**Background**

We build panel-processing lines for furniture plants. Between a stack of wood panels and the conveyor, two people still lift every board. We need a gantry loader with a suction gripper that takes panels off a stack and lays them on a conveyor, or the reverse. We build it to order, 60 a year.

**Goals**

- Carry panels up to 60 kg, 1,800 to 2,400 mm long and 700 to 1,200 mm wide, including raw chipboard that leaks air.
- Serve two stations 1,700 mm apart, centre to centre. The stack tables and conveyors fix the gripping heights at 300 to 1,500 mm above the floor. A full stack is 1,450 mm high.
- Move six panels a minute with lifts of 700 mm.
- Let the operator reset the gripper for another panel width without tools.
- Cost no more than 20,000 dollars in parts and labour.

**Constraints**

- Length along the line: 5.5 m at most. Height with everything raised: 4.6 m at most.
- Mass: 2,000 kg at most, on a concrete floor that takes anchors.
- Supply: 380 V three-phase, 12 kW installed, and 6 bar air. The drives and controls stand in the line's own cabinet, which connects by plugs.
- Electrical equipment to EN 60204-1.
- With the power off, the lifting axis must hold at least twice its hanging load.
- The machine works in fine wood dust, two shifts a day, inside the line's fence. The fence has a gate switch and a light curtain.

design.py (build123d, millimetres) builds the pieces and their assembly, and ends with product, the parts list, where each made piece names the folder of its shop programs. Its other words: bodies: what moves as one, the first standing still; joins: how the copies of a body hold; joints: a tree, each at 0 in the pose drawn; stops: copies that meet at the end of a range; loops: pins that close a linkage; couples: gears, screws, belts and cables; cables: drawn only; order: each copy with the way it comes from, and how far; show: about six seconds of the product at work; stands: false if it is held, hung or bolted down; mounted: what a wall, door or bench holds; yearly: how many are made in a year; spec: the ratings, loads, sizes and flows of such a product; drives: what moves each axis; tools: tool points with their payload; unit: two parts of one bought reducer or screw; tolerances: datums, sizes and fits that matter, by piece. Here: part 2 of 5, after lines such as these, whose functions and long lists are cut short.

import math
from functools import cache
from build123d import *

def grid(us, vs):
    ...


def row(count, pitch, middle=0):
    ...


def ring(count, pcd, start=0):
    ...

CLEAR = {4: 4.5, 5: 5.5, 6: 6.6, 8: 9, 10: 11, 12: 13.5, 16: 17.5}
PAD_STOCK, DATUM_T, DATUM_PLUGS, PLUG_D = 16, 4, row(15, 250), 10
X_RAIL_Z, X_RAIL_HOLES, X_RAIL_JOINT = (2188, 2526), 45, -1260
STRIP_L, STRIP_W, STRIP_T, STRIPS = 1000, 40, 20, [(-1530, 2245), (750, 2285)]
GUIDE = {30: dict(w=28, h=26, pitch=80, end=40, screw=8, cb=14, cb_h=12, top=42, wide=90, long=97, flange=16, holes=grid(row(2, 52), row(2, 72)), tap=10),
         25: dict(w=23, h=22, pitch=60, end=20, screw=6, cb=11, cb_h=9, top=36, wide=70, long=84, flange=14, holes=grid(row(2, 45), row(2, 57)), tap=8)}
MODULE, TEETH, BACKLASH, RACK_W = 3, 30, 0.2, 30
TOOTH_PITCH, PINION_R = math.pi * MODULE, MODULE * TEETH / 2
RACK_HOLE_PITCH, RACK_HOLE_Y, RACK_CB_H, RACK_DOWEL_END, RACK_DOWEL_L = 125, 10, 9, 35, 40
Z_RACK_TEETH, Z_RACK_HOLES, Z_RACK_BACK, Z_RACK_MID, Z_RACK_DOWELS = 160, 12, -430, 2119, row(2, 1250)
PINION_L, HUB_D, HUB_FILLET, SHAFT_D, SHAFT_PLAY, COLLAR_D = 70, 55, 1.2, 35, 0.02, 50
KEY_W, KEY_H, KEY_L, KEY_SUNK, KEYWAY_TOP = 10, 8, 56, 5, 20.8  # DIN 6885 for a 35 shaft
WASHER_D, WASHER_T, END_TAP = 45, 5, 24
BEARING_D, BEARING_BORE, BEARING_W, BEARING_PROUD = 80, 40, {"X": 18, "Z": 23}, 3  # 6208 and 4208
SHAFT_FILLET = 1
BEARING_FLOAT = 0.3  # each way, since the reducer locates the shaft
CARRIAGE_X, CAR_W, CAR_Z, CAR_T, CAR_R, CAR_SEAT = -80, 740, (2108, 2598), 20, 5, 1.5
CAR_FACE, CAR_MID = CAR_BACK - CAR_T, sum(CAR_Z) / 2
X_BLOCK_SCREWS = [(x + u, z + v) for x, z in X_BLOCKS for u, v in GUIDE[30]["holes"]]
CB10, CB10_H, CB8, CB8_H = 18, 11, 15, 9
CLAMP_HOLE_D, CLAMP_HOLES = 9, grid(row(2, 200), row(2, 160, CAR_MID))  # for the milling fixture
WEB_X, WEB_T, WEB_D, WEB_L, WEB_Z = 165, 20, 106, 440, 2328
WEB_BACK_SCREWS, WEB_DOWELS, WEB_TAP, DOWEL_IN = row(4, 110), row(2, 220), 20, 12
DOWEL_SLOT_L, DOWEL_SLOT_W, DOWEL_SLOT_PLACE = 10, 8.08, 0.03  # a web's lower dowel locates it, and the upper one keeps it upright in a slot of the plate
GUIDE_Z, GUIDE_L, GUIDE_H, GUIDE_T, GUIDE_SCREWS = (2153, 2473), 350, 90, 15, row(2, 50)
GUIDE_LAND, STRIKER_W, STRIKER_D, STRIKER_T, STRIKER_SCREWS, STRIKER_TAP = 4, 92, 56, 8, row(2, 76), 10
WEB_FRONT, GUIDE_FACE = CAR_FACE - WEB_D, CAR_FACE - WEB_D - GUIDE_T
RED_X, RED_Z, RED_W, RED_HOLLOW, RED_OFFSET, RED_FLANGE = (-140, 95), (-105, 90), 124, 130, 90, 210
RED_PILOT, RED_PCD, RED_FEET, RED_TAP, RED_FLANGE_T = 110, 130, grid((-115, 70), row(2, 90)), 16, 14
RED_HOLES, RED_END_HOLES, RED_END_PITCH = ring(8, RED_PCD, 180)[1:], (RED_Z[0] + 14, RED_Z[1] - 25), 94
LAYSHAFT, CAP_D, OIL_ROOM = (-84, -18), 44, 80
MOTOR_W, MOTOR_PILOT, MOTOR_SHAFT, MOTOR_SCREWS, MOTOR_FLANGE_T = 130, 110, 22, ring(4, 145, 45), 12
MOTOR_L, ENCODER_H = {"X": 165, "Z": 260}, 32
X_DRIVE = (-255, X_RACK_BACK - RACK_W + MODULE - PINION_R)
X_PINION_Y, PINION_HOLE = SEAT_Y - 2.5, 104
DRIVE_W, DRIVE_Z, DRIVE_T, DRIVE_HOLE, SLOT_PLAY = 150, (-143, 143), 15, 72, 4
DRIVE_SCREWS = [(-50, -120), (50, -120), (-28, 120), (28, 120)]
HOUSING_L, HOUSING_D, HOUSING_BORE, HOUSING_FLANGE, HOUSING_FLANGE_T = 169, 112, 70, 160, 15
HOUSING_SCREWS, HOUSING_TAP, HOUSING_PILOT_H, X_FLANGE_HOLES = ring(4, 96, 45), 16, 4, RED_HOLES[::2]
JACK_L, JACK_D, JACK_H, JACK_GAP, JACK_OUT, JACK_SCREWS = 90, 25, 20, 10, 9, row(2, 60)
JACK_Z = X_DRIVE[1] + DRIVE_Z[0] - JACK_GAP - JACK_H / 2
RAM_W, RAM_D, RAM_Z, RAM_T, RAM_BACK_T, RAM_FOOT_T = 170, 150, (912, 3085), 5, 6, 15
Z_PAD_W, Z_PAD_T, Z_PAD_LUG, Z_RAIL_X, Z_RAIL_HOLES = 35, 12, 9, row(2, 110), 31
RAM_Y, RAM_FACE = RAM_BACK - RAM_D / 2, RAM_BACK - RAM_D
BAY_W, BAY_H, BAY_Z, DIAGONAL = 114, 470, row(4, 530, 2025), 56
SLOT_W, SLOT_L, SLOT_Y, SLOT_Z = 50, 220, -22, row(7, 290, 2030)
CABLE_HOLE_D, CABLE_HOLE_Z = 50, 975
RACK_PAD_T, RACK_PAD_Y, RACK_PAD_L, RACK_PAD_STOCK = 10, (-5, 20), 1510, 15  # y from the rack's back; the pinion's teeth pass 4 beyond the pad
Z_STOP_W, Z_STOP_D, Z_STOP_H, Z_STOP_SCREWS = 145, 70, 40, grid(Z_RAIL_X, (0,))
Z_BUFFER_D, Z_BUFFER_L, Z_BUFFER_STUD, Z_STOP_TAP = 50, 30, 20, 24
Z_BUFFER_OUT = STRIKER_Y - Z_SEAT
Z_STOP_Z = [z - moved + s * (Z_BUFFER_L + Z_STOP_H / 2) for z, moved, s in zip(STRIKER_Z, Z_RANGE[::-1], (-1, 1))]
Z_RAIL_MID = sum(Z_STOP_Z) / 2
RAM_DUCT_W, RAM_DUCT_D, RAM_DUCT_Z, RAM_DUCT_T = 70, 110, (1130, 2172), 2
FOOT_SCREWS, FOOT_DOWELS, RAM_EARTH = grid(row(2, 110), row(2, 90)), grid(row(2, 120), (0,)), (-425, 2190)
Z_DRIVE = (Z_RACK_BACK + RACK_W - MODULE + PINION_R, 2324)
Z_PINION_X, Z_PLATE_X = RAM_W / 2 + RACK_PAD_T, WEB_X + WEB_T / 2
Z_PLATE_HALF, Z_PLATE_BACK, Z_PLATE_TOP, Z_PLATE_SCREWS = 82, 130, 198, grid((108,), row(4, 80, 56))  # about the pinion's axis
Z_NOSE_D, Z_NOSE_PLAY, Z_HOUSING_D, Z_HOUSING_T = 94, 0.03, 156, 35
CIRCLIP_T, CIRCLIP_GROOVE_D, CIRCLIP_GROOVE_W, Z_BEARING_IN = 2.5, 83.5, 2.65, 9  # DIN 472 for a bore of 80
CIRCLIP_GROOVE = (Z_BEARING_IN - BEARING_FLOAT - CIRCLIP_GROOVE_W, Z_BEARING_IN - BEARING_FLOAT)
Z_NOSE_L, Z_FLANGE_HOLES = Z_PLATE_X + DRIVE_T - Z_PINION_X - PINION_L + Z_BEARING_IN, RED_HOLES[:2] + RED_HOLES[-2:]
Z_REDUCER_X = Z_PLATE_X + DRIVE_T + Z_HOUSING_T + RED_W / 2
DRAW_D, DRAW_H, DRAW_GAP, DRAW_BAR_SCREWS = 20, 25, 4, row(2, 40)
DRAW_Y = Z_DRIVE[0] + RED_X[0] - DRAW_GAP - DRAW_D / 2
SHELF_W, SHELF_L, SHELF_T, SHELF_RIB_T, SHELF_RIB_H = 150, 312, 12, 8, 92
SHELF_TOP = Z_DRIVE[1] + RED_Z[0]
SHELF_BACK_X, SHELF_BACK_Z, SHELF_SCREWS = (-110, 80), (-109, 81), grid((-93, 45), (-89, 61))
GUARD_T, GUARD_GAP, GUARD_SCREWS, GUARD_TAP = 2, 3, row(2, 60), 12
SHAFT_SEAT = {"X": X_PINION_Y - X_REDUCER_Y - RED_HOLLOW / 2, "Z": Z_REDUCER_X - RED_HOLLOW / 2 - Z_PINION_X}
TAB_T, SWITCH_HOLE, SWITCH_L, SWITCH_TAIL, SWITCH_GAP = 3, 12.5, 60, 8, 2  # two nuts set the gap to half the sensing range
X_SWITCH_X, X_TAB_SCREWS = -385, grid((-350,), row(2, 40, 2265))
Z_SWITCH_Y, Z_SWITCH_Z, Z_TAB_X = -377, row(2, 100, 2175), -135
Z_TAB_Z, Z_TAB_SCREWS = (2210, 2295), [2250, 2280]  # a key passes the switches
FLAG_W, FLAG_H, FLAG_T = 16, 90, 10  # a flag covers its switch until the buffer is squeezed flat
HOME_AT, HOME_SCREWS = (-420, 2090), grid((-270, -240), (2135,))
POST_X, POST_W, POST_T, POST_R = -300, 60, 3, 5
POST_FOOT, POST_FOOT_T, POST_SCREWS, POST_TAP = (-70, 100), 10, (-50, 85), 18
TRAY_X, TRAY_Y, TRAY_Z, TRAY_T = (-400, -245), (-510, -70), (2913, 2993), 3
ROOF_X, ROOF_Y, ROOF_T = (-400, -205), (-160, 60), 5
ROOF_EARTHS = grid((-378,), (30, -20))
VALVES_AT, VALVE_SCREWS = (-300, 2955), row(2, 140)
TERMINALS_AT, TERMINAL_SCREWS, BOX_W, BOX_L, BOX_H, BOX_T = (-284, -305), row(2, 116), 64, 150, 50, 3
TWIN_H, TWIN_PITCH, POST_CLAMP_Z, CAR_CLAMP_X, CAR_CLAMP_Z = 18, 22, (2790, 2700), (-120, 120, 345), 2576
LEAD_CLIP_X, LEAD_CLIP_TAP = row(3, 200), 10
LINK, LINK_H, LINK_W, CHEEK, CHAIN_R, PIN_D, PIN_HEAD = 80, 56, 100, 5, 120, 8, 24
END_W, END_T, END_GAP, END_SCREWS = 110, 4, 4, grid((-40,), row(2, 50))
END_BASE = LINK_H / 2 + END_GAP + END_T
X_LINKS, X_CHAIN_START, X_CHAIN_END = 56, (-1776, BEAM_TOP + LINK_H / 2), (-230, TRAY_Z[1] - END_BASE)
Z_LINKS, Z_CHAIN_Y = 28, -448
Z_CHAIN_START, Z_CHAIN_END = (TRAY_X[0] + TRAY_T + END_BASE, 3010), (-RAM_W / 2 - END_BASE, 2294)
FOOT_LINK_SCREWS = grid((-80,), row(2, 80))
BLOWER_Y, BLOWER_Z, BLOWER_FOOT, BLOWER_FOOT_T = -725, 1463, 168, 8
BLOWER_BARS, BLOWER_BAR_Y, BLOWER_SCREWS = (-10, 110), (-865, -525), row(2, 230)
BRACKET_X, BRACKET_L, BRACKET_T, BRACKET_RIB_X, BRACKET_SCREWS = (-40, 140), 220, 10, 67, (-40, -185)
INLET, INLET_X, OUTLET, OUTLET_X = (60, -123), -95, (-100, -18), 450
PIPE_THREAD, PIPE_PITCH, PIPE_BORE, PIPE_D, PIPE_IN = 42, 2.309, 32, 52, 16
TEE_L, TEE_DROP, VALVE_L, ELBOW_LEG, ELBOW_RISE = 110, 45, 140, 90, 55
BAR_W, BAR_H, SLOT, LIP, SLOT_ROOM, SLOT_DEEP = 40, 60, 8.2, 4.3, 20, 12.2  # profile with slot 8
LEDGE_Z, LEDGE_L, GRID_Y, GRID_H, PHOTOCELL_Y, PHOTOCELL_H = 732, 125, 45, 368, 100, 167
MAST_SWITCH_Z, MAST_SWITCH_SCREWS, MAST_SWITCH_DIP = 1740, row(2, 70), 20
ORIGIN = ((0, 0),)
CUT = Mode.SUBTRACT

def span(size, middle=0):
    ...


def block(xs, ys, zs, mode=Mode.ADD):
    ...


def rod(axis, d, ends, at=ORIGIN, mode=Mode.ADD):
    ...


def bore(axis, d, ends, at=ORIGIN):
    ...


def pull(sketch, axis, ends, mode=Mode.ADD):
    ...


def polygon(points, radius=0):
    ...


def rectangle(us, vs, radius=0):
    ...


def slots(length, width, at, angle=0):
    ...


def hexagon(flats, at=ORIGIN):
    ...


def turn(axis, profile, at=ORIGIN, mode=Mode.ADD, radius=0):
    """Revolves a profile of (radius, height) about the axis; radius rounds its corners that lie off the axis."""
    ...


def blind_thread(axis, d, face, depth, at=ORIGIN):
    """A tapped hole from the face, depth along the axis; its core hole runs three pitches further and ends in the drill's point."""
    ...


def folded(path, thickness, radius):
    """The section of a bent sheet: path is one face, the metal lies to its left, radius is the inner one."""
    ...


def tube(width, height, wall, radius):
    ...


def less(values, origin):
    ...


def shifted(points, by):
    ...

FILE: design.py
@cache
def make_stack_sensor():
    with BuildPart() as slider:
        pull(rectangle(span(44), (-30, -6), 3), "z", span(60))
        pull(polygon([(-10.1, 0), (-10.1, -5), (-7.1, -8), (-10.1, -11.9), (-10.1, -17.1), (10.1, -17.1), (10.1, -11.9), (7.1, -8), (10.1, -5), (10.1, 0)]), "z", span(60), CUT)
        pull(rectangle(span(44), (-52, -30), 3), "z", (0, 30))
        rod("x", 14, (-25, -22), [(-41, 15)])
        bore("y", 6, (-30, -17), [(0, -15)])
    return slider.part


def upright_sensor(width, height):
    """A row of photocells behind a window; each has its own lamp and sees the stack by the light that it throws back."""
    pull(rectangle(span(width), span(width), 5), "z", (0, height))
    block((-width / 2, 1 - width / 2), span(width / 2), (15, height - 15), CUT)
    rod("x", 10, (0.2 - width / 2, 1 - width / 2), grid((0,), row((height - 30) // 20, 20, height / 2)))
    bore("z", 8, (0, 14))


@cache
def make_light_grid():
    with BuildPart() as part:
        upright_sensor(45, GRID_H)
    return part.part


@cache
def make_photocell():
    with BuildPart() as part:
        upright_sensor(30, PHOTOCELL_H)
    return part.part


@cache
def make_mast_switch():  # its lens looks down on the stack's top, which the beam meets from 1150 up
    with BuildPart() as switch:
        pull(rectangle(span(30), span(90), 4), "y", (0, 4))
        pull(rectangle(span(28), span(54), 4), "y", (4, 30))
        with Locations(Pos(-10, 17, 0) * Rot(0, -90 - MAST_SWITCH_DIP, 0)):
            Cylinder(9, 20)
        bore("y", CLEAR[5], (0, 4), grid((0,), MAST_SWITCH_SCREWS))
    return switch.part


# ---------------------------------------------------------------- carriage
# The plate lies about the middle of its front face.

WEB_XS = (-WEB_X, WEB_X)
CAR_WEB_SCREWS = grid(WEB_XS, [WEB_Z + z for z in WEB_BACK_SCREWS])
CAR_WEB_DOWELS = grid(WEB_XS, [WEB_Z + z for z in WEB_DOWELS])
CAR_DOWEL_HOLES, CAR_DOWEL_SLOTS = (grid(WEB_XS, (WEB_Z + z,)) for z in WEB_DOWELS)
CAR_DRIVE_SCREWS = shifted(DRIVE_SCREWS, X_DRIVE)
CAR_SHELF_SCREWS = shifted(SHELF_SCREWS, (Z_REDUCER_X, SHELF_TOP))
CAR_JACK_SCREWS = shifted(grid(JACK_SCREWS, (0,)), (X_DRIVE[0], JACK_Z))
CAR_POST_SCREWS = [(POST_X + x, CAR_T / 2) for x in POST_SCREWS]
CAR_CLAMP_SCREWS, CAR_CLIP_SCREWS = grid(CAR_CLAMP_X, (CAR_CLAMP_Z,)), grid(LEAD_CLIP_X, (CAR_T / 2,))
BLOCK_SEAT_W = GUIDE[30]["wide"] + 1


def on_plate(points):
    return shifted(points, (0, -CAR_MID))


@cache
def make_carriage_plate():
    through = (0, CAR_T)
    with BuildPart() as plate:
        pull(rectangle(span(CAR_W), span(CAR_Z[1] - CAR_Z[0]), CAR_R), "y", through)
        for z in X_RAIL_Z:
            block(span(CAR_W), (CAR_T - CAR_SEAT, CAR_T), span(BLOCK_SEAT_W, z - CAR_MID), CUT)
        bore("y", PINION_HOLE, through, on_plate([X_DRIVE]))
        bore("y", CLAMP_HOLE_D, through, on_plate(CLAMP_HOLES))
        bore("y", CLEAR[10], through, on_plate(X_BLOCK_SCREWS + CAR_WEB_SCREWS))
        bore("y", CB10, (0, CB10_H), on_plate(X_BLOCK_SCREWS))
        bore("y", 10, through, on_plate(CAR_DRIVE_SCREWS + CAR_SHELF_SCREWS))
        bore("y", 8, through, on_plate(CAR_JACK_SCREWS + CAR_DOWEL_HOLES))
        pull(slots(DOWEL_SLOT_L, DOWEL_SLOT_W, on_plate(CAR_DOWEL_SLOTS), 90), "y", through, CUT)
        bore("y", 6, through, on_plate(X_TAB_SCREWS))
        bore("y", 5, through, on_plate(CAR_CLAMP_SCREWS))
        blind_thread("z", 10, CAR_Z[1] - CAR_MID, -POST_TAP, CAR_POST_SCREWS)
        blind_thread("z", 5, CAR_Z[0] - CAR_MID, LEAD_CLIP_TAP, CAR_CLIP_SCREWS)
    return plate.part


WEB_FRONT_SCREWS = [z - WEB_Z + v for z in GUIDE_Z for v in GUIDE_SCREWS]
WEB_FRONT_DOWELS, WEB_TAB_SCREWS = less(GUIDE_Z, WEB_Z), less(Z_TAB_SCREWS, WEB_Z)
WEB_HOME_SCREWS = shifted(HOME_SCREWS, (-CAR_FACE, -WEB_Z))
WEB_PLATE_SCREWS = shifted(Z_PLATE_SCREWS, (Z_DRIVE[0] - CAR_FACE, Z_DRIVE[1] - WEB_Z))
DOWEL_DEPTH, TAB_TAP = DOWEL_IN + 2, 12


@cache
def make_web():
    with BuildPart() as web:
        block(span(WEB_T), (-WEB_D, 0), span(WEB_L))
        for edge, way, screws, dowels in ((0, -1, WEB_BACK_SCREWS, WEB_DOWELS), (-WEB_D, 1, WEB_FRONT_SCREWS, WEB_FRONT_DOWELS)):
            blind_thread("y", 10, edge, way * WEB_TAP, grid((0,), screws))
            turn("y", [(0, edge), (4, edge), (4, edge + way * DOWEL_DEPTH), (0, edge + way * (DOWEL_DEPTH + 2.4))], grid((0,), dowels), CUT)
        blind_thread("y", 6, -WEB_D, TAB_TAP, grid((0,), WEB_TAB_SCREWS))
        bore("x", 6, span(WEB_T), WEB_HOME_SCREWS)
        bore("x", 12, span(WEB_T), WEB_PLATE_SCREWS)
    return web.part


Z_BLOCK_SCREWS = [(x + v, u) for x in Z_RAIL_X for u, v in GUIDE[25]["holes"]]
# The left blocks are pushed against their seat's left edge; the right ones take their place from the rail.
Z_BLOCK_SEATS = [(x - GUIDE[25]["wide"] / 2 - room, x + GUIDE[25]["wide"] / 2 + 1) for x, room in zip(Z_RAIL_X, (0, 1))]


@cache
def make_guide_plate():
    through = (-GUIDE_LAND, GUIDE_T)
    with BuildPart() as plate:
        block(span(GUIDE_L), through, span(GUIDE_H))
        for seat in Z_BLOCK_SEATS:
            block(seat, (-GUIDE_LAND, 0), span(GUIDE_H), CUT)
        bore("y", CLEAR[8], through, Z_BLOCK_SCREWS)
        bore("y", CLEAR[10], through, grid(WEB_XS, GUIDE_SCREWS))
        bore("y", 8, through, grid(WEB_XS, (0,)))
        for side in (-1, 1):
            blind_thread("z", 6, side * GUIDE_H / 2, -side * STRIKER_TAP, grid(STRIKER_SCREWS, (GUIDE_T / 2,)))
    return plate.part


@cache
def make_striker():  # on a guide plate's edge, under the whole of a Z buffer; its cut corners pass the rails
    with BuildPart() as plate:
        with BuildSketch() as outline:
            Rectangle(STRIKER_W, STRIKER_D)
            chamfer(outline.vertices(), 12)
        extrude(amount=STRIKER_T)
        bore("z", CLEAR[6], (0, STRIKER_T), grid(STRIKER_SCREWS, (0,)))
    return plate.part


@cache
def make_drive_plate():
    through = (-DRIVE_T, 0)
    with BuildPart() as plate:
        pull(rectangle(span(DRIVE_W - 4), DRIVE_Z, 8), "y", through)
        pull(slots(CLEAR[10] + SLOT_PLAY, CLEAR[10], DRIVE_SCREWS, 90), "y", through, CUT)
        bore("y", DRIVE_HOLE, through)
        bore("y", BEARING_D, (-DRIVE_T, BEARING_PROUD + BEARING_FLOAT - DRIVE_T))
        bore("y", CLEAR[8], through, HOUSING_SCREWS)
        bore("y", CB8, (-CB8_H, 0), HOUSING_SCREWS)
    return plate.part


@cache
def make_jack_block():
    with BuildPart() as part:
        block(span(JACK_L), (-JACK_D, 0), span(JACK_H))
        bore("y", CLEAR[8], (-JACK_D, 0), grid(JACK_SCREWS, (0,)))
        bore("z", 8, span(JACK_H), [(0, -JACK_OUT)])
    return part.part


@cache
def make_bearing_housing():
    r, flange_z, seat = HOUSING_D / 2, HOUSING_L - HOUSING_FLANGE_T, BEARING_W["X"] - BEARING_PROUD + BEARING_FLOAT
    with BuildPart() as housing:
        turn("z", [(BEARING_D / 2 + 0.5, 0), (r - 1, 0), (r, 1), (r, flange_z), (HOUSING_FLANGE / 2, flange_z), (HOUSING_FLANGE / 2, HOUSING_L - 1), (HOUSING_FLANGE / 2 - 1, HOUSING_L),
                   (RED_PILOT / 2 + 0.5, HOUSING_L), (RED_PILOT / 2, HOUSING_L - 0.5), (RED_PILOT / 2, HOUSING_L - HOUSING_PILOT_H), (HOUSING_BORE / 2, HOUSING_L - HOUSING_PILOT_H),
                   (HOUSING_BORE / 2, seat), (BEARING_D / 2, seat), (BEARING_D / 2, 0.5)])
        bore("z", CLEAR[10], (flange_z, HOUSING_L), X_FLANGE_HOLES)
        blind_thread("z", 8, 0, HOUSING_TAP, HOUSING_SCREWS)
    return housing.part



@cache
def make_z_drive_plate():  # about the pinion's axis, on the right web
    half, back, top, through = Z_PLATE_HALF, Z_PLATE_BACK, Z_PLATE_TOP, (0, DRIVE_T)
    with BuildPart() as plate:
        pull(polygon([(-half, -half), (back, -half), (back, top), (back - 44, top), (back - 78, half), (-half, half)], 3), "x", through)
        pull(slots(CLEAR[12] + SLOT_PLAY, CLEAR[12], Z_PLATE_SCREWS), "x", through, CUT)
        bore("x", Z_NOSE_D, through)
        bore("x", CLEAR[10], through, Z_FLANGE_HOLES)
        blind_thread("y", 6, -half, GUARD_TAP, grid((DRIVE_T / 2,), GUARD_SCREWS))
    return plate.part


@cache
def make_z_bearing_housing():  # its nose stands in the drive plate, and the reducer's pilot in its other end
    nose, r, end, seat = (Z_NOSE_D - Z_NOSE_PLAY) / 2, Z_HOUSING_D / 2, Z_NOSE_L + Z_HOUSING_T, Z_BEARING_IN + BEARING_W["Z"] + BEARING_FLOAT
    with BuildPart() as housing:
        turn("z", [(BEARING_D / 2 + 0.5, 0), (nose - 1, 0), (nose, 1), (nose, Z_NOSE_L), (r - 1, Z_NOSE_L), (r, Z_NOSE_L + 1), (r, end - 1), (r - 1, end),
                   (RED_PILOT / 2 + 0.5, end), (RED_PILOT / 2, end - 0.5), (RED_PILOT / 2, end - HOUSING_PILOT_H), (HOUSING_BORE / 2, end - HOUSING_PILOT_H),
                   (HOUSING_BORE / 2, seat), (BEARING_D / 2, seat), (BEARING_D / 2, 0.5)])
        bore("z", CIRCLIP_GROOVE_D, CIRCLIP_GROOVE)
        bore("z", CLEAR[10], (Z_NOSE_L, end), Z_FLANGE_HOLES)
    return housing.part


@cache
def make_circlip():
    eyes = grid((35.5,), row(2, 24))
    with BuildPart() as clip:
        rod("z", CIRCLIP_GROOVE_D, (-CIRCLIP_T, 0))
        bore("z", 72.5, (-CIRCLIP_T, 0), [(1.5, 0)])
        rod("z", 8, (-CIRCLIP_T, 0), eyes)
        block((0, CIRCLIP_GROOVE_D), span(16), (-CIRCLIP_T, 0), CUT)
        bore("z", 2.5, (-CIRCLIP_T, 0), eyes)
    return clip.part


DRAW_HOLES = grid(row(2, RED_END_PITCH), (RED_END_HOLES[0] - RED_Z[0],))


@cache
def make_draw_bar():  # on the shelf; its two screws draw the Z drive into mesh, square it, and hold it against the teeth's push
    with BuildPart() as bar:
        block(span(RED_W), span(DRAW_D), (0, DRAW_H))
        bore("y", CLEAR[10], span(DRAW_D), DRAW_HOLES)
        bore("z", 8, (0, DRAW_H), grid(DRAW_BAR_SCREWS, (0,)))
    return bar.part


@cache
def make_bearing_outer(width):
    with BuildPart() as part:
        turn("z", [(30.05, 1), (33, 1), (33, 0), (BEARING_D / 2 - 1, 0), (BEARING_D / 2, 1), (BEARING_D / 2, width - 1), (BEARING_D / 2 - 1, width), (33, width), (33, width - 1), (30.05, width - 1)])
    return part.part


@cache
def make_bearing_inner(width):
    with BuildPart() as part:
        turn("z", [(BEARING_BORE / 2 + 1, 0), (28, 0), (28, 1), (30, 1), (30, width - 1), (28, width - 1), (28, width), (BEARING_BORE / 2 + 1, width), (BEARING_BORE / 2, width - 1), (BEARING_BORE / 2, 1)])
    return part.part


# Pinion and shaft lie along z from the pinion's outer face, with their keyways toward +x.

def pinion_outline():
    pressure = math.radians(20)
    base, tip, root = PINION_R * math.cos(pressure), PINION_R + MODULE, PINION_R - 1.25 * MODULE
    involute = lambda r: math.tan(math.acos(base / r)) - math.acos(base / r)
    half = lambda r: (TOOTH_PITCH / 2 - BACKLASH / 2) / (2 * PINION_R) + involute(PINION_R) - involute(r)
    polar = lambda r, a: (r * math.cos(a), r * math.sin(a))
    start, step = base + 0.3, 2 * math.pi / TEETH
    radii, run_out = [start + (tip - start) * k / 4 for k in range(5)], half(start) + 0.026
    with BuildSketch() as sketch:
        with BuildLine():
            for a in (k * step for k in range(TEETH)):
                for side in (-1, 1):
                    Spline([polar(r, a + side * half(r)) for r in radii])
                    ThreePointArc(polar(start, a + side * half(start)), polar(root + 0.4, a + side * (half(start) + 0.008)), polar(root, a + side * run_out))
                ThreePointArc(polar(tip, a - half(tip)), polar(tip, a), polar(tip, a + half(tip)))
                ThreePointArc(polar(root, a + run_out), polar(root, a + step / 2), polar(root, a + step - run_out))
        make_face()
    return sketch.sketch


@cache
def make_pinion():
    r = SHAFT_D / 2
    with BuildPart() as pinion:
        pull(pinion_outline(), "z", (0, RACK_W))
        turn("z", [(0, RACK_W), (HUB_D / 2, RACK_W), (HUB_D / 2, PINION_L - 1), (HUB_D / 2 - 1, PINION_L), (0, PINION_L)])
        fillet(pinion.edges().filter_by(GeomType.CIRCLE).filter_by(lambda e: abs(e.radius - HUB_D / 2) < 0.01).sort_by(Axis.Z)[0], HUB_FILLET)
        turn("z", [(0, 0), (r, 0), (r, PINION_L - 1), (r + 1, PINION_L), (0, PINION_L)], mode=CUT)
        block((0, KEYWAY_TOP), span(KEY_W), (0, PINION_L), CUT)
    return pinion.part


def shaft_profile(axis):
    """(radius, z) from end to end. Both ends stop 1 short of their hubs, so that the end washers clamp."""
    r, collar, seat, end = (SHAFT_D - SHAFT_PLAY) / 2, COLLAR_D / 2, SHAFT_SEAT[axis], SHAFT_SEAT[axis] + RED_HOLLOW - 1
    journal, shoulder = BEARING_BORE / 2 + 0.005, PINION_L + BEARING_W[axis]
    return [(r - 1, 1), (r, 2), (r, PINION_L + 1), (journal - 1, PINION_L + 1), (journal, PINION_L + 2), (journal, shoulder), (collar, shoulder), (collar, seat), (r, seat), (r, end - 1), (r - 1, end)]


def shaft_corners(axis):
    """The inside corners of the profile, which are rounded."""
    return shaft_profile(axis)[2::3]


def key_places(axis):
    return (PINION_L / 2, SHAFT_SEAT[axis] + RED_HOLLOW / 2)


def pinion_shaft(axis):
    profile = shaft_profile(axis)
    with BuildSketch() as section:
        Polygon((0, profile[0][1]), *profile, (0, profile[-1][1]), align=None)
        fillet([section.vertices().sort_by_distance(corner)[0] for corner in shaft_corners(axis)], SHAFT_FILLET)
    revolve(Plane.XZ * section.sketch, Axis.Z)
    pull(slots(KEY_L, KEY_W, grid((0,), key_places(axis)), 90), "x", (SHAFT_D / 2 - KEY_SUNK, SHAFT_D), CUT)
    blind_thread("z", 10, profile[0][1], END_TAP)
    blind_thread("z", 10, profile[-1][1], -END_TAP)


@cache
def make_x_shaft():
    with BuildPart() as shaft:
        pinion_shaft("X")
    return shaft.part


@cache
def make_z_shaft():
    with BuildPart() as shaft:
        pinion_shaft("Z")
    return shaft.part


@cache
def make_end_washer():
    with BuildPart() as washer:
        rod("z", WASHER_D, (0, WASHER_T))
        bore("z", CLEAR[10], (0, WASHER_T))
    return washer.part


# The reducer: output along y, input along z. A hypoid pinion turns the layshaft's crown wheel, and the layshaft's helical pinion the output wheel.

INPUT, PLAY = [(-RED_OFFSET, 0)], 0.04
WHEEL_R, LAY_PINION_R, CROWN_R, HYPOID_R, HELICAL_Y, INPUT_ROOM, COUPLING_ROOM = 64, 21, 36, 11, (-38, -12), 60, 125
CAP_Y, CAP_H = RED_W / 2 - 8, 4
RED_END_TAPS = grid(row(2, RED_END_PITCH), RED_END_HOLES[:1])


@cache
def make_reducer():
    half, (x0, x1), (z0, z1), under = RED_W / 2, RED_X, RED_Z, RED_FLANGE - RED_FLANGE_T
    with BuildPart() as housing:
        pull(rectangle(RED_X, RED_Z, 4), "y", span(RED_W))
        for s in (-1, 1):
            panel = (s * (half - 14), s * half)
            pull(rectangle((x0 + 10, x1 - 8), (z0 + 22, z1 - 8), 8), "y", panel, CUT)
            rod("y", 118, panel)
            rod("y", 22, panel, RED_HOLES)
            rod("y", RED_PILOT - 0.05, (s * half, s * RED_HOLLOW / 2))
            rod("y", CAP_D + 12, (s * (half - 14), s * (CAP_Y + CAP_H)), [LAYSHAFT])
            bore("y", CAP_D, (s * CAP_Y, s * half), [LAYSHAFT])
            bore("y", 10, (s * (half - RED_TAP), s * half), RED_HOLES)
            bore("y", 84, (s * (half - 7), s * RED_HOLLOW / 2))
        pull(hexagon(14, [(-45, 69)]), "y", (14 - half, 6 - half))  # filler plug
        pull(rectangle(span(64), (z0 + 6, z1 - 6), 5), "x", (x0, x0 + 5), CUT)
        pull(rectangle(span(RED_W), (z0 + 36, z1 - 50)), "x", (x0, x0 + 3), CUT)
        block((x0 + 4, x0 + 5), span(28), (15, 58))  # rating plate
        pull(hexagon(14, [(0, -25)]), "x", (x0 + 1, x0 + 5))  # level plug
        bore("x", 10, (x0, x0 + RED_TAP), RED_END_TAPS)
        bore("x", 10, (x0, x0 + 9), grid(row(2, RED_END_PITCH), RED_END_HOLES[1:]))
        pull(rectangle((x0 + 4, 35), span(84), 10), "z", (z1, z1 + 30))
        pull(rectangle(span(96, -RED_OFFSET), span(96), 10), "z", (z1, z1 + 42))
        turn("z", [(0, z1), (43, z1), (43, 140), (58, 170), (60, under), (0, under)], INPUT)
        pull(rectangle(span(MOTOR_W + 6, -RED_OFFSET), span(MOTOR_W + 6), 8), "z", (under, RED_FLANGE))
        rod("z", 16, (z1, z1 + 12), [(60, 0)])  # breather
        bore("z", MOTOR_PILOT, (RED_FLANGE - 6, RED_FLANGE), INPUT)
        bore("z", CLEAR[8], (under, RED_FLANGE), shifted(MOTOR_SCREWS, INPUT[0]))
        bore("z", 10, (z0, z0 + 18), RED_FEET)
        bore("y", 2 * WHEEL_R + 8, span(OIL_ROOM))  # oil room
        bore("y", 2 * CROWN_R + 8, span(OIL_ROOM), [LAYSHAFT])
        bore("y", 50 + 2 * PLAY, span(RED_HOLLOW))
        bore("y", 24 + 2 * PLAY, span(RED_W), [LAYSHAFT])
        bore("z", 40, (0, INPUT_ROOM), INPUT)
        bore("z", 30 + 2 * PLAY, (INPUT_ROOM, COUPLING_ROOM), INPUT)
        bore("z", 56, (COUPLING_ROOM, RED_FLANGE), INPUT)
    return housing.part


@cache
def make_reducer_seal():
    with BuildPart() as seal:
        turn("z", [(42, 0), (42, 6), (27, 6), (27, 4.5), (24.7, 2), (24.7, 1), (27, 1), (29, 4), (39, 4), (39, 0)])  # its lip presses 0.3 on the hub
    return seal.part


@cache
def make_reducer_cap():  # over the layshaft's bearing
    with BuildPart() as cap:
        turn("z", [(0, 0), (CAP_D / 2, 0), (CAP_D / 2, CAP_H - 1), (CAP_D / 2 - 1, CAP_H), (0, CAP_H)])
    return cap.part


@cache
def make_reducer_wheel():  # along z, keyway toward +x; its teeth are left out
    r, end = SHAFT_D / 2, RED_HOLLOW / 2
    with BuildPart() as wheel:
        rod("z", 50, span(RED_HOLLOW))
        rod("z", 70, span(OIL_ROOM - 2 * PLAY))
        rod("z", 2 * WHEEL_R, [-y for y in HELICAL_Y])
        turn("z", [(0, -end), (r + 1, -end), (r, 1 - end), (r, end - 1), (r + 1, end), (0, end)], mode=CUT)
        block((0, KEYWAY_TOP), span(KEY_W), span(RED_HOLLOW), CUT)
    return wheel.part


@cache
def make_reducer_layshaft():  # its teeth are left out
    wall = OIL_ROOM / 2 - PLAY
    with BuildPart() as shaft:
        rod("y", 24, span(2 * CAP_Y - 2))
        rod("y", 32, (-wall, HELICAL_Y[0]))
        rod("y", 2 * LAY_PINION_R, HELICAL_Y)
        rod("y", 2 * CROWN_R, (HYPOID_R + 0.5, 26))
        rod("y", 32, (26, wall))
    return shaft.part


@cache
def make_reducer_pinion():  # its teeth are left out
    with BuildPart() as pinion:
        turn("z", [(0, 0), (HYPOID_R - 3, 0), (HYPOID_R, 16), (HYPOID_R, INPUT_ROOM - 8), (18, INPUT_ROOM - 8), (18, INPUT_ROOM - PLAY), (15, INPUT_ROOM - PLAY),
                   (15, COUPLING_ROOM + PLAY), (22, COUPLING_ROOM + PLAY), (22, RED_FLANGE - 12), (0, RED_FLANGE - 12)])
        bore("z", MOTOR_SHAFT, (RED_FLANGE - 60, RED_FLANGE))
        block((0, 14), span(6), (RED_FLANGE - 60, RED_FLANGE), CUT)
    return pinion.part


# A servo stands on its flange at z = 0, with its plugs toward +y.

def motor_plugs(axis):
    """Height and reach of the power plug and the encoder plug."""
    return [(MOTOR_L[axis] - 32, 160), (MOTOR_L[axis] + 16, 115)]


def servo(axis):
    length, half = MOTOR_L[axis], MOTOR_W / 2
    pull(rectangle(span(MOTOR_W), span(MOTOR_W), 6), "z", (0, MOTOR_FLANGE_T))
    rod("z", MOTOR_PILOT - 0.05, (-5, 0))
    with BuildSketch() as frame:
        RectangleRounded(MOTOR_W, MOTOR_W, 6)
        with Locations(*grid(row(2, 124), row(2, 124))):
            RectangleRounded(42, 42, 9, mode=CUT)
        with Locations(*grid((-half, half), row(2, 36)), *grid(row(2, 36), (-half, half))):
            Rectangle(5, 5, mode=CUT)
    pull(frame.sketch, "z", (MOTOR_FLANGE_T, MOTOR_L["X"] - 14))
    with BuildSketch() as shield:
        Rectangle(MOTOR_W - 6, MOTOR_W - 6)
        chamfer(shield.vertices(), 34)
    pull(shield.sketch, "z", (MOTOR_L["X"] - 14, length))  # end shield; on the Z motor also the brake
    turn("z", [(0, length), (42, length), (42, length + ENCODER_H - 4), (38, length + ENCODER_H), (0, length + ENCODER_H)])
    for z, reach in motor_plugs(axis):
        rod("y", 26, (36, reach), [(0, z)])
        rod("y", 31, (reach - 34, reach - 16), [(0, z)])
    bore("z", CLEAR[8], (0, MOTOR_FLANGE_T), MOTOR_SCREWS)
    bore("z", 25 + 2 * PLAY, (-5, length + 4))
    bore("z", 66, (20, 135))  # air gap
    bore("z", 50, (length + 4, length + 24))  # encoder


def rotor(axis):
    length = MOTOR_L[axis]
    rod("z", MOTOR_SHAFT - 0.02, (-57, -5))
    block((0, 13.5), span(5.98), (-54, -14))
    rod("z", 25, (-5, length + 10))
    rod("z", 64, (20 + PLAY, 135 - PLAY))
    rod("z", 44, (length + 10, length + 13))  # code disc


@cache
def make_x_motor():
    with BuildPart() as motor:
        servo("X")
    return motor.part


@cache
def make_z_motor():
    with BuildPart() as motor:
        servo("Z")
        bore("z", 96, (185, 215))  # brake
    return motor.part


@cache
def make_x_rotor():
    with BuildPart() as part:
        rotor("X")
    return part.part


@cache
def make_z_rotor():
    with BuildPart() as part:
        rotor("Z")
        rod("z", 90, (196, 204))  # brake disc
    return part.part


# The Z drive's shelf, about the middle of its top edge on the carriage plate.

SHELF_SLOTS = [(y, Z_DRIVE[0] + x - CAR_FACE) for x, y in RED_FEET]
SHELF_BAR_SCREWS = grid(DRAW_BAR_SCREWS, (DRAW_Y - CAR_FACE,))


@cache
def make_shelf_back():
    with BuildPart() as plate:
        pull(rectangle(SHELF_BACK_X, SHELF_BACK_Z, 5), "y", (-SHELF_T, 0))
        bore("y", CLEAR[10], (-SHELF_T, 0), SHELF_SCREWS)
    return plate.part


@cache
def make_shelf_top():
    with BuildPart() as plate:
        block(span(SHELF_W), (-SHELF_T - SHELF_L, -SHELF_T), (-SHELF_T, 0))
        pull(slots(CLEAR[10] + SLOT_PLAY, CLEAR[10], SHELF_SLOTS, 90), "z", (-SHELF_T, 0), CUT)
        bore("z", CLEAR[8], (-SHELF_T, 0), SHELF_BAR_SCREWS)
    return plate.part


@cache
def make_shelf_rib():
    y0, y1, z1 = -SHELF_T - SHELF_L + 25, -SHELF_T, -SHELF_T
    with BuildPart() as rib:
        pull(polygon([(y1, z1), (y0, z1), (y0, z1 - 15), (y0 + 70, z1 - SHELF_RIB_H + 10), (y1, z1 - SHELF_RIB_H)]), "x", span(SHELF_RIB_T))
    return rib.part


@cache
def make_pinion_guard():  # closes the nip in front of, above and below the Z pinion; about the drive plate's origin
    half, front, back = Z_PLATE_HALF + 1, -Z_PLATE_HALF, WEB_FRONT - GUARD_T - Z_DRIVE[0]
    wall, rack_side = (x - Z_PLATE_X for x in (Z_PINION_X - GUARD_T, Z_PINION_X + RACK_W + GUARD_GAP))
    with BuildPart() as guard:
        pull(folded([(back, -half), (front, -half), (front, half), (back, half)], GUARD_T, GUARD_T), "x", (wall, DRIVE_T))
        block((wall, rack_side), (front - GUARD_T, Z_RACK_BACK + RACK_W + GUARD_GAP - Z_DRIVE[0]), span(2 * (half + GUARD_T)), CUT)
        bore("y", CLEAR[6], (front - GUARD_T, front), grid((DRIVE_T / 2,), GUARD_SCREWS))
    return guard.part


@cache
def make_proximity_switch():  # about its face; it looks along +z
    with BuildPart() as switch:
        rod("z", 12, (-SWITCH_L, 0))
        rod("z", 8, (-SWITCH_L - SWITCH_TAIL, -SWITCH_L))
    return switch.part


X_SWITCHES = [(X_SWITCH_X, z) for _, z in STRIPS]
X_TAB_AT = (X_SWITCH_X, sum(z for _, z in STRIPS) / 2)

@cache
def make_x_switch_tab():
    with BuildPart() as tab:
        pull(rectangle((-15, 47), span(68), 4), "y", (-TAB_T, 0))
        bore("y", SWITCH_HOLE, (-TAB_T, 0), shifted(X_SWITCHES, (-X_TAB_AT[0], -X_TAB_AT[1])))
        bore("y", CLEAR[6], (-TAB_T, 0), shifted(X_TAB_SCREWS, (-X_TAB_AT[0], -X_TAB_AT[1])))
    return tab.part


@cache
def make_z_switch_tab():  # about the middle of the web's front edge
    x, y = Z_TAB_X + WEB_X, Z_SWITCH_Y - WEB_FRONT
    with BuildPart() as tab:
        pull(folded([(x, y - 12), (x, 0), (-10, 0)], TAB_T, TAB_T), "z", less(Z_TAB_Z, WEB_Z))
        block((x - TAB_T, x), (y - 12, y + 27), less((Z_SWITCH_Z[0] - 15, Z_TAB_Z[0]), WEB_Z))
        bore("y", CLEAR[6], (-TAB_T, 0), grid((0,), WEB_TAB_SCREWS))
        bore("x", SWITCH_HOLE, (x - TAB_T, x), grid((y,), less(Z_SWITCH_Z, WEB_Z)))
    return tab.part


@cache
def make_home_tab():  # about its switch
    screws = shifted(HOME_SCREWS, (-HOME_AT[0], -HOME_AT[1]))
    y, z = screws[1]
    with BuildPart() as tab:
        pull(polygon([(-16, -16), (30, -16), (y + 12, z - 14), (y + 12, z + 14), (y - 60, z + 14), (-16, 16)], 4), "x", (0, TAB_T))
        bore("x", SWITCH_HOLE, (0, TAB_T))
        bore("x", CLEAR[6], (0, TAB_T), screws)
    return tab.part


# ---------------------------------------------------------------- post and tray
# The tray and what is welded to it lie about the middle of the post's top.

POST_Y = CAR_FACE + CAR_T / 2
POST_L = TRAY_Z[0] - CAR_Z[1] - POST_FOOT_T
TRAY_H = TRAY_Z[1] - TRAY_Z[0]
X_END_SCREWS = shifted(END_SCREWS, (X_CHAIN_END[0], 0))
Z_START_SCREWS = [(Z_CHAIN_Y + v, Z_CHAIN_START[1] + u) for u, v in END_SCREWS]
Z_END_SCREWS = [(Z_CHAIN_Y + v, Z_CHAIN_END[1] + u) for u, v in END_SCREWS]
TRAY_VALVE_SCREWS = shifted(grid(VALVE_SCREWS, (0,)), VALVES_AT)
TRAY_TERMINAL_SCREWS = shifted(grid((0,), TERMINAL_SCREWS), TERMINALS_AT)
TRAY_OUTLET, TRAY_OUTLET_SIZE, TRIM_T = (-362, -290), (54, 114), 1.5


@cache
def make_post():
    with BuildPart() as post:
        pull(tube(POST_W, POST_W, POST_T, POST_R), "z", (-POST_L, 0))
        bore("y", 5, (-POST_W, 0), grid((0,), less(POST_CLAMP_Z, TRAY_Z[0])))
    return post.part


@cache
def make_post_foot():
    with BuildPart() as plate:
        pull(rectangle(POST_FOOT, span(POST_W + 16), 5), "z", (0, POST_FOOT_T))
        bore("z", CLEAR[10], (0, POST_FOOT_T), grid(POST_SCREWS, (0,)))
        bore("z", 12, (0, POST_FOOT_T), [(0, 18)])  # vent
    return plate.part


@cache
def make_tray():
    x0, x1 = less(TRAY_X, POST_X)
    x, y = TRAY_OUTLET[0] - POST_X, TRAY_OUTLET[1] - POST_Y
    with BuildPart() as tray:
        pull(folded([(x0, TRAY_H), (x0, 0), (x1, 0), (x1, TRAY_H)], TRAY_T, TRAY_T), "y", less(TRAY_Y, POST_Y))
        pull(slots(*TRAY_OUTLET_SIZE[::-1], [(x, y)], 90), "z", (0, TRAY_T), CUT)
        bore("x", CLEAR[6], (x0, x0 + TRAY_T), shifted(Z_START_SCREWS, (-POST_Y, -TRAY_Z[0])))
        bore("x", CLEAR[5], (x0, x0 + TRAY_T), shifted(TRAY_VALVE_SCREWS, (-POST_Y, -TRAY_Z[0])))
        bore("z", CLEAR[4], (0, TRAY_T), shifted(TRAY_TERMINAL_SCREWS, (-POST_X, -POST_Y)))
    return tray.part


@cache
def make_tray_grommet():
    width, length = TRAY_OUTLET_SIZE
    with BuildPart() as trim:
        for more, ends in ((0.8, (-1, 0)), (0, (0, TRAY_T)), (4, (TRAY_T, TRAY_T + TRIM_T))):
            pull(slots(length + 2 * more, width + 2 * more, ORIGIN, 90), "z", ends)
        pull(slots(length - 2 * TRIM_T, width - 2 * TRIM_T, ORIGIN, 90), "z", (-1, TRAY_T + TRIM_T), CUT)
    return trim.part


@cache
def make_tray_end():
    with BuildPart() as plate:
        pull(rectangle(span(TRAY_X[1] - TRAY_X[0]), (0, TRAY_H), 2), "y", (-TRAY_T, 0))
    return plate.part


@cache
def make_tray_roof():
    with BuildPart() as plate:
        pull(rectangle(less(ROOF_X, POST_X), less(ROOF_Y, POST_Y), 5), "z", (0, ROOF_T))
        bore("z", CLEAR[6], (0, ROOF_T), shifted(X_END_SCREWS, (-POST_X, -POST_Y)))
        bore("z", 5, (0, ROOF_T), shifted(ROOF_EARTHS, (-POST_X, -POST_Y)))
    return plate.part


COILS = row(2, 44)


@cache
def make_valve_island():  # on the tray's wall at x = 0
    with BuildPart() as island:
        pull(rectangle(span(160), span(50), 4), "x", (-24, 0))
        for y in COILS:
            pull(rectangle(span(36, y), (-25, 10), 3), "x", (-56, -24))
            rod("z", 13, (-40, -25), [(-40, y)])
        rod("y", 16, (80, 98), [(-12, 0)])
        bore("x", CLEAR[5], (-24, 0), grid(VALVE_SCREWS, (0,)))
    return island.part


@cache
def make_valve_coil():
    with BuildPart() as coil:
        pull(rectangle(span(32), span(36), 4), "z", (0, 36))
        rod("z", 14, (36, 44))
        pull(rectangle(span(28), (4, 32), 3), "x", (-38, -16))
    return coil.part


# The terminal box's glands: the way that each points, its place on that wall, and its cable
BOX_GLANDS = {"signal": ("+y", (-10, 28), 10), "frame": ("-y", (-10, 28), 10), "switches": ("-x", (-17, 32), 16), "coil 1": ("-x", (-45, 38), 5), "coil 2": ("-x", (22, 38), 5)}
BOX_WALL, GLAND_L, LID_H, LID_SCREWS, LID_TAP = {"x": BOX_W / 2, "y": BOX_L / 2}, 14, 6, grid(row(2, 52), row(2, 138)), 10
TERMINAL_W, TERMINAL_L = 44, 96


@cache
def make_terminal_box():
    with BuildPart() as box:
        pull(rectangle(span(BOX_W), span(BOX_L), 5), "z", (0, BOX_H))
        pull(rectangle(span(BOX_W - 2 * BOX_T), span(BOX_L - 2 * BOX_T), 2), "z", (BOX_T, BOX_H), CUT)
        rod("z", 10, (BOX_T, BOX_H), LID_SCREWS)
        for (sign, axis), at, d in BOX_GLANDS.values():
            wall, tip, inside = ((BOX_WALL[axis] + out) * (1 if sign == "+" else -1) for out in (0, GLAND_L, -BOX_T))
            pull(hexagon(d + 10, [at]), axis, (wall, (2 * wall + tip) / 3))
            rod(axis, d + 8, (wall, tip), [at])
            bore(axis, d, (inside, tip), [at])
        bore("z", 4, (BOX_H - LID_TAP, BOX_H), LID_SCREWS)
        bore("z", CLEAR[4], (0, BOX_T), grid((0,), TERMINAL_SCREWS))
    return box.part


@cache
def make_terminal_lid():  # its gasket is left out
    with BuildPart() as lid:
        pull(rectangle(span(BOX_W), span(BOX_L), 5), "z", (0, LID_H))
        pull(rectangle(span(BOX_W - 2 * BOX_T), span(BOX_L - 26), 2), "z", (0, LID_H - BOX_T), CUT)
        bore("z", CLEAR[4], (0, LID_H), LID_SCREWS)
    return lid.part


@cache
def make_terminal_strip():
    half = TERMINAL_W / 2
    with BuildPart() as strip:
        block(span(35), span(126), (0, 6))
        for y in row(16, TERMINAL_L / 16):
            pull(polygon([(-half, 6), (half, 6), (half, 38), (10, 42), (-10, 42), (-half, 38)]), "y", span(5.4, y))
        bore("z", CLEAR[4], (0, 6), grid((0,), TERMINAL_SCREWS))
    return strip.part


# ---------------------------------------------------------------- cable chains
# A link runs from its pin at the origin to the next pin at +x; the chain curls toward +z.

@cache
def make_chain_link():
    half, r = LINK_W / 2, LINK_H / 2
    with BuildPart() as link:
        for s in (-1, 1):
            outer, inner = (s * (half - CHEEK + 0.1), s * half), (s * (half - 2 * CHEEK), s * (half - CHEEK - 0.1))
            rod("y", LINK_H, outer)
            block((0, r + 1), outer, span(LINK_H))
            rod("y", LINK_H, inner, [(LINK, 0)])
            block((LINK - r - 1, LINK), inner, span(LINK_H))
            block((r + 1, LINK - r - 1), (s * (half - 2 * CHEEK), s * half), span(LINK_H))
            block((r + 1, LINK - r - 1), span(LINK_W), (s * (r - CHEEK), s * r))
        bore("y", PIN_D, span(LINK_W))
        bore("y", PIN_D + 0.4, span(LINK_W), [(LINK, 0)])
    return link.part


def chain_pin(width):
    """One on each side of a joint; it snaps into the cheeks, and the room between them is the cables'. Its barb is left out"""
    rod("y", PIN_D, (LINK_W / 2 - 2 * CHEEK, width / 2))
    rod("y", PIN_HEAD, (LINK_W / 2, LINK_W / 2 + 1.5))


@cache
def make_chain_pin():
    with BuildPart() as pin:
        chain_pin(LINK_W)
    return pin.part


@cache
def make_chain_end_pin():
    with BuildPart() as pin:
        chain_pin(END_W)
    return pin.part


def end_cheeks(back, low):
    for s in (-1, 1):
        pull(polygon([(back, low), (14, low), (14, 14), (-14, 14), (back, low + 14)]), "y", (s * (END_W / 2 - 3), s * END_W / 2))
    bore("y", PIN_D + 0.1, span(END_W))


def tie_comb(back, low):
    """Teeth on which ties hold the cables at a chain's end."""
    for y in row(7, 12):
        pull(polygon([(back, y - 2), (back, y + 2), (back - 12, y + 2), (back - 12, y + 4), (back - 16, y + 4), (back - 16, y - 4), (back - 12, y - 4), (back - 12, y - 2)]),
             "z", (low + END_T / 2, low + END_T))


@cache
def make_chain_bracket():
    with BuildPart() as bracket:
        block((-55, 14), span(END_W), (-END_BASE, END_T - END_BASE))
        end_cheeks(-55, -END_BASE)
        tie_comb(-55, -END_BASE)
        turn("z", [(0, -END_BASE), (3.3, -END_BASE), (3.3, END_T - END_BASE - 3.42), (6.72, END_T - END_BASE), (0, END_T - END_BASE)], END_SCREWS, CUT)
    return bracket.part


@cache
def make_chain_foot():
    with BuildPart() as foot:
        block((-100, -32), span(END_W), (-LINK_H / 2, END_T - LINK_H / 2))
        for s in (-1, 1):
            block((-100, -20), (s * (END_W / 2 - 3), s * END_W / 2), span(LINK_H))
        end_cheeks(-100, -LINK_H / 2)
        tie_comb(-100, -LINK_H / 2)
        bore("z", CLEAR[6], span(LINK_H), FOOT_LINK_SCREWS)
    return foot.part


# ---------------------------------------------------------------- ram

RAM_FRONT, RAM_SIDES = (-RAM_D / 2, RAM_T - RAM_D / 2), RAM_D / 2 - RAM_BACK_T
Z_RAIL_SCREWS = row(Z_RAIL_HOLES, GUIDE[25]["pitch"])
Z_RACK_SCREWS = row(Z_RACK_HOLES, RACK_HOLE_PITCH)
Z_PAD_STOPS = less(Z_STOP_Z, Z_RAIL_MID)
Z_PAD_L, Z_SHOULDER_L = (2 * Z_PAD_STOPS[1] + more for more in (Z_STOP_H + 2 * Z_PAD_LUG, -Z_STOP_H - 8))
RAM_RACK_SCREWS, RAM_RACK_DOWELS = (shifted(grid((RACK_HOLE_Y,), zs), (Z_RACK_BACK - RAM_Y, Z_RACK_MID)) for zs in (Z_RACK_SCREWS, Z_RACK_DOWELS))


def bay_windows():
    w, h, d = BAY_W / 2, BAY_H / 2, DIAGONAL / 2
    with BuildSketch() as sketch:
        for z in BAY_Z:
            for s in (-1, 1):
                Polygon((s * w, z + s * h), (-s * w, z + s * h), (-s * w, z + s * (d + w)), (s * w, z + s * (d - w)), align=None)
        fillet(sketch.vertices(), 4)
    return sketch.sketch


@cache
def make_ram_channel():
    half = RAM_W / 2
    with BuildPart() as channel:
        pull(folded([(-half, RAM_SIDES), (-half, -RAM_D / 2), (half, -RAM_D / 2), (half, RAM_SIDES)], RAM_T, RAM_T), "z", RAM_Z)
        pull(bay_windows(), "y", RAM_FRONT, CUT)
        pull(slots(SLOT_L, SLOT_W, grid((SLOT_Y,), SLOT_Z), 90), "x", (half - RAM_T, half), CUT)
        bore("x", CABLE_HOLE_D, (-half, RAM_T - half), [(0, CABLE_HOLE_Z)])
        bore("x", CLEAR[6], (-half, RAM_T - half), shifted(Z_END_SCREWS, (-RAM_Y, 0)))
        bore("x", 5, (-half, RAM_T - half), shifted([RAM_EARTH], (-RAM_Y, 0)))
        bore("x", 8, (half - RAM_T, half), RAM_RACK_SCREWS + RAM_RACK_DOWELS)
    return channel.part


@cache
def make_ram_back():
    with BuildPart() as plate:
        block(span(RAM_W), (RAM_SIDES, RAM_D / 2), RAM_Z)
        bore("y", 6, (RAM_SIDES, RAM_D / 2), shifted(grid(Z_RAIL_X, Z_RAIL_SCREWS), (0, Z_RAIL_MID)))
        bore("y", 12, (RAM_SIDES, RAM_D / 2), grid(Z_RAIL_X, Z_STOP_Z))
    return plate.part


@cache
def make_ram_cap():
    with BuildPart() as plate:
        pull(rectangle(span(RAM_W), span(RAM_D), 5), "z", (0, RAM_T))
    return plate.part


@cache
def make_ram_foot():
    with BuildPart() as plate:
        pull(rectangle(span(RAM_W), span(RAM_D), 5), "z", (-RAM_FOOT_T, 0))
        bore("z", 10, (-RAM_FOOT_T, 0), FOOT_SCREWS)
        bore("z", 8, (-RAM_FOOT_T, 0), FOOT_DOWELS)
    return plate.part


# The welded ram is stress-relieved; its three pads then have their shoulders milled and their seats ground, and are tapped through pad and wall.

@cache
def make_z_rail_pad():  # a shoulder runs along the rail, and a lug stands behind each stop
    with BuildPart() as pad:
        block(span(Z_PAD_W), (0, PAD_STOCK), span(Z_PAD_L))
        block(span(Z_PAD_W), (Z_PAD_T, PAD_STOCK), span(Z_PAD_L - 2 * Z_PAD_LUG), CUT)
        block((-Z_PAD_W / 2, -GUIDE[25]["w"] / 2), (Z_PAD_T, PAD_STOCK), span(Z_SHOULDER_L))
        bore("y", 6, (0, Z_PAD_T), grid((0,), Z_RAIL_SCREWS))
        bore("y", 12, (0, Z_PAD_T), grid((0,), Z_PAD_STOPS))
    return pad.part


@cache
def make_z_rack_pad():  # about the rack's back, which lies against its shoulder; the screws hold by 14 in pad and wall
    with BuildPart() as pad:
        block((0, RACK_PAD_STOCK), RACK_PAD_Y, span(RACK_PAD_L))
        block((RACK_PAD_T, RACK_PAD_STOCK), (0, RACK_PAD_Y[1]), span(RACK_PAD_L), CUT)
        bore("x", 8, (0, RACK_PAD_T), grid((RACK_HOLE_Y,), Z_RACK_SCREWS + Z_RACK_DOWELS))
    return pad.part


# A stop ends the travel and takes the drive's peak thrust; it doesn't catch a free fall. Before the Z motor or drive comes off, the ram is let down
# onto the upper stop's buffer. Either stop comes off to change the blocks, with the ram on a prop.

@cache
def make_z_stop():  # bolted across both pads, against their lugs
    with BuildPart() as stop:
        block(span(Z_STOP_W), (0, Z_STOP_D), span(Z_STOP_H))
        bore("y", CLEAR[12], (0, Z_STOP_D), Z_STOP_SCREWS)
        blind_thread("z", 10, Z_STOP_H / 2, -Z_STOP_TAP, [(0, Z_BUFFER_OUT)])
    return stop.part


@cache
def make_z_buffer():
    with BuildPart() as buffer:
        turn("z", [(0, -Z_BUFFER_STUD), (5, -Z_BUFFER_STUD), (5, 0), (Z_BUFFER_D / 2, 0), (Z_BUFFER_D / 2, Z_BUFFER_L - 2), (Z_BUFFER_D / 2 - 2, Z_BUFFER_L), (0, Z_BUFFER_L)])
    return buffer.part


@cache
def make_z_flag():
    with BuildPart() as flag:
        block((-FLAG_T, 0), span(FLAG_W), span(FLAG_H))
    return flag.part


@cache
def make_ram_duct():
    half = RAM_DUCT_D / 2
    with BuildPart() as duct:
        pull(folded([(0, half), (-RAM_DUCT_W, half), (-RAM_DUCT_W, -half), (0, -half)], RAM_DUCT_T, RAM_DUCT_T), "z", RAM_DUCT_Z)
    return duct.part


BRACKET_TOP = BLOWER_Z - BLOWER_FOOT - BAR_H


@cache
def make_blower_plate():  # about the middle of the ram's front face
    with BuildPart() as plate:
        block(BRACKET_X, (-BRACKET_L, 0), (-BRACKET_T, 0))
        bore("z", CLEAR[8], (-BRACKET_T, 0), grid(BLOWER_BARS, BRACKET_SCREWS))
    return plate.part


@cache
def make_blower_rib():
    with BuildPart() as rib:
        pull(polygon([(0, 0), (-BRACKET_L, 0), (-BRACKET_L, -8), (-70, -145), (-50, -170), (0, -170)]), "x", span(BRACKET_T))
    return rib.part


# ---------------------------------------------------------------- blower and pipes

def spigot(axis, face, way):
    """A male G1 1/4 end that points the way from the face."""
    rod(axis, PIPE_THREAD, (face, face + way * PIPE_IN))


def socket(axis, face, way, at=ORIGIN):
    """A female G1 1/4 end that runs the way from the face."""
    bore(axis, PIPE_THREAD, (face, face + way * (PIPE_IN + 2)), at)


@cache
def make_blower():  # two-stage side-channel blower along x
    with BuildPart() as blower:
        turn("x", [(0, -208), (62, -208), (64, -215), (80, -213), (93, -200), (98, -178), (98, -55), (76, -55), (76, 125), (92, 130), (92, 152), (0, 152)])  # fan cowl and motor
        with BuildSketch() as fins:
            with PolarLocations(80, 28):
                Rectangle(22, 4)
        pull(fins.sketch, "x", (-55, 130))
        turn("x", [(0, 160), (96, 160), (112, 142), (156, 142), (175, 170), (175, 215), (162, 226), (162, 240), (174, 250), (174, 290), (150, 312), (104, 312), (88, 296), (0, 296)], radius=6)
        rod("x", 184, (150, 162))
        with BuildSketch() as ribs:
            with PolarLocations(128, 36):
                Rectangle(62, 4)
        pull(ribs.sketch, "x", (136, 162))
        with BuildSketch() as shroud:  # guard over the second stage
            Circle(184)
            Polygon((0, 0), (-260, 70), (-260, 260), (260, 260), (260, 70), align=None, mode=Mode.INTERSECT)
        pull(shroud.sketch, "x", (222, 300))
        rod("x", 22, (196, 222), ring(4, 350, 45))
        pull(rectangle((28, 128), span(100), 8), "z", (70, 140))  # terminal box
        pull(rectangle((25, 131), span(106), 10), "z", (140, 157))
        for y in (-INLET[0], INLET[0]):  # silencers in the foot
            pull(rectangle(span(84, y), span(80, INLET[1]), 24), "x", (INLET_X + (y < 0) * 20, 160))
        pull(rectangle((-40, 136), span(264), 8), "z", (-BLOWER_FOOT, BLOWER_FOOT_T - BLOWER_FOOT))
        block((-20, 130), span(50), (-BLOWER_FOOT, -70))
        pull(rectangle(span(100, OUTLET[0]), span(100, OUTLET[1]), 32), "x", (290, OUTLET_X))
        bore("z", CLEAR[8], (-BLOWER_FOOT, BLOWER_FOOT_T - BLOWER_FOOT), grid(BLOWER_BARS, BLOWER_SCREWS))
        turn("x", [(100, 180), (160, 180), (160, 285), (100, 285)], mode=CUT, radius=18)  # side channels
        bore("x", PIPE_BORE, (INLET_X, 200), [INLET])
        bore("x", PIPE_BORE, (270, OUTLET_X), [OUTLET])
        socket("x", INLET_X, 1, [INLET])
        socket("x", OUTLET_X, -1, [OUTLET])
    return blower.part


@cache
def make_fan_grille():
    with BuildPart() as grille:
        with BuildSketch(Plane.YZ):
            Circle(61)
            with Locations(*[p for p in grid(row(7, 15), row(7, 15)) if math.hypot(*p) < 50]):
                Rectangle(11, 11, mode=CUT)
        extrude(amount=-3)
    return grille.part


@cache
def make_blower_gland():
    with BuildPart() as gland:
        pull(hexagon(27), "z", (0, 8))
        turn("z", [(0, 8), (11, 8), (11, 14), (13, 14), (13, 28), (9, 36), (0, 36)])
        bore("z", 12.4, (0, 36))
    return gland.part


# A fitting screws in at the origin and runs on along +z.

@cache
def make_muffler():
    with BuildPart() as muffler:
        spigot("z", 0, -1)
        pull(hexagon(55), "z", (0, 16))
        turn("z", [(0, 16), (30, 16), (30, 50), (22, 58), (22, 88), (16, 95), (0, 95)])
        bore("z", PIPE_BORE, (-PIPE_IN, 84))
        for axis in "xy":
            bore(axis, 10, span(70), grid((0,), (30, 44, 72)))
    return muffler.part


@cache
def make_tee():  # its branch points along +x
    with BuildPart() as tee:
        spigot("z", 0, -1)
        turn("z", [(0, 0), (21, 0), (21, 10), (28, 10), (28, 20), (25, 22), (25, TEE_L - 12), (28, TEE_L - 10), (28, TEE_L), (0, TEE_L)])
        turn("x", [(0, 0), (24, 0), (24, TEE_DROP - 12), (28, TEE_DROP - 10), (28, TEE_DROP), (0, TEE_DROP)], [(0, TEE_L / 2 + 5)])
        bore("z", PIPE_BORE, (-PIPE_IN, TEE_L))
        bore("x", PIPE_BORE - 2, (0, TEE_DROP), [(0, TEE_L / 2 + 5)])
        socket("z", TEE_L, -1)
        socket("x", TEE_DROP, -1, [(0, TEE_L / 2 + 5)])
    return tee.part


@cache
def make_relief_valve():
    with BuildPart() as valve:
        spigot("z", 0, -1)
        pull(hexagon(50), "z", (0, 16))
        rod("z", 40, (16, 40))
        rod("z", 8, (40, 104))  # spring stud and adjusting nut
        pull(hexagon(20), "z", (84, 94))
        bore("z", PIPE_BORE, (-PIPE_IN, 34))
    return valve.part


@cache
def make_relief_cap():
    with BuildPart() as cap:
        turn("z", [(20, 16), (25, 16), (24, 120), (21, 124), (0, 124), (0, 120), (20, 118)])
        pull(slots(26, 3, grid((0,), row(4, 7))), "z", (116, 124), CUT)
    return cap.part
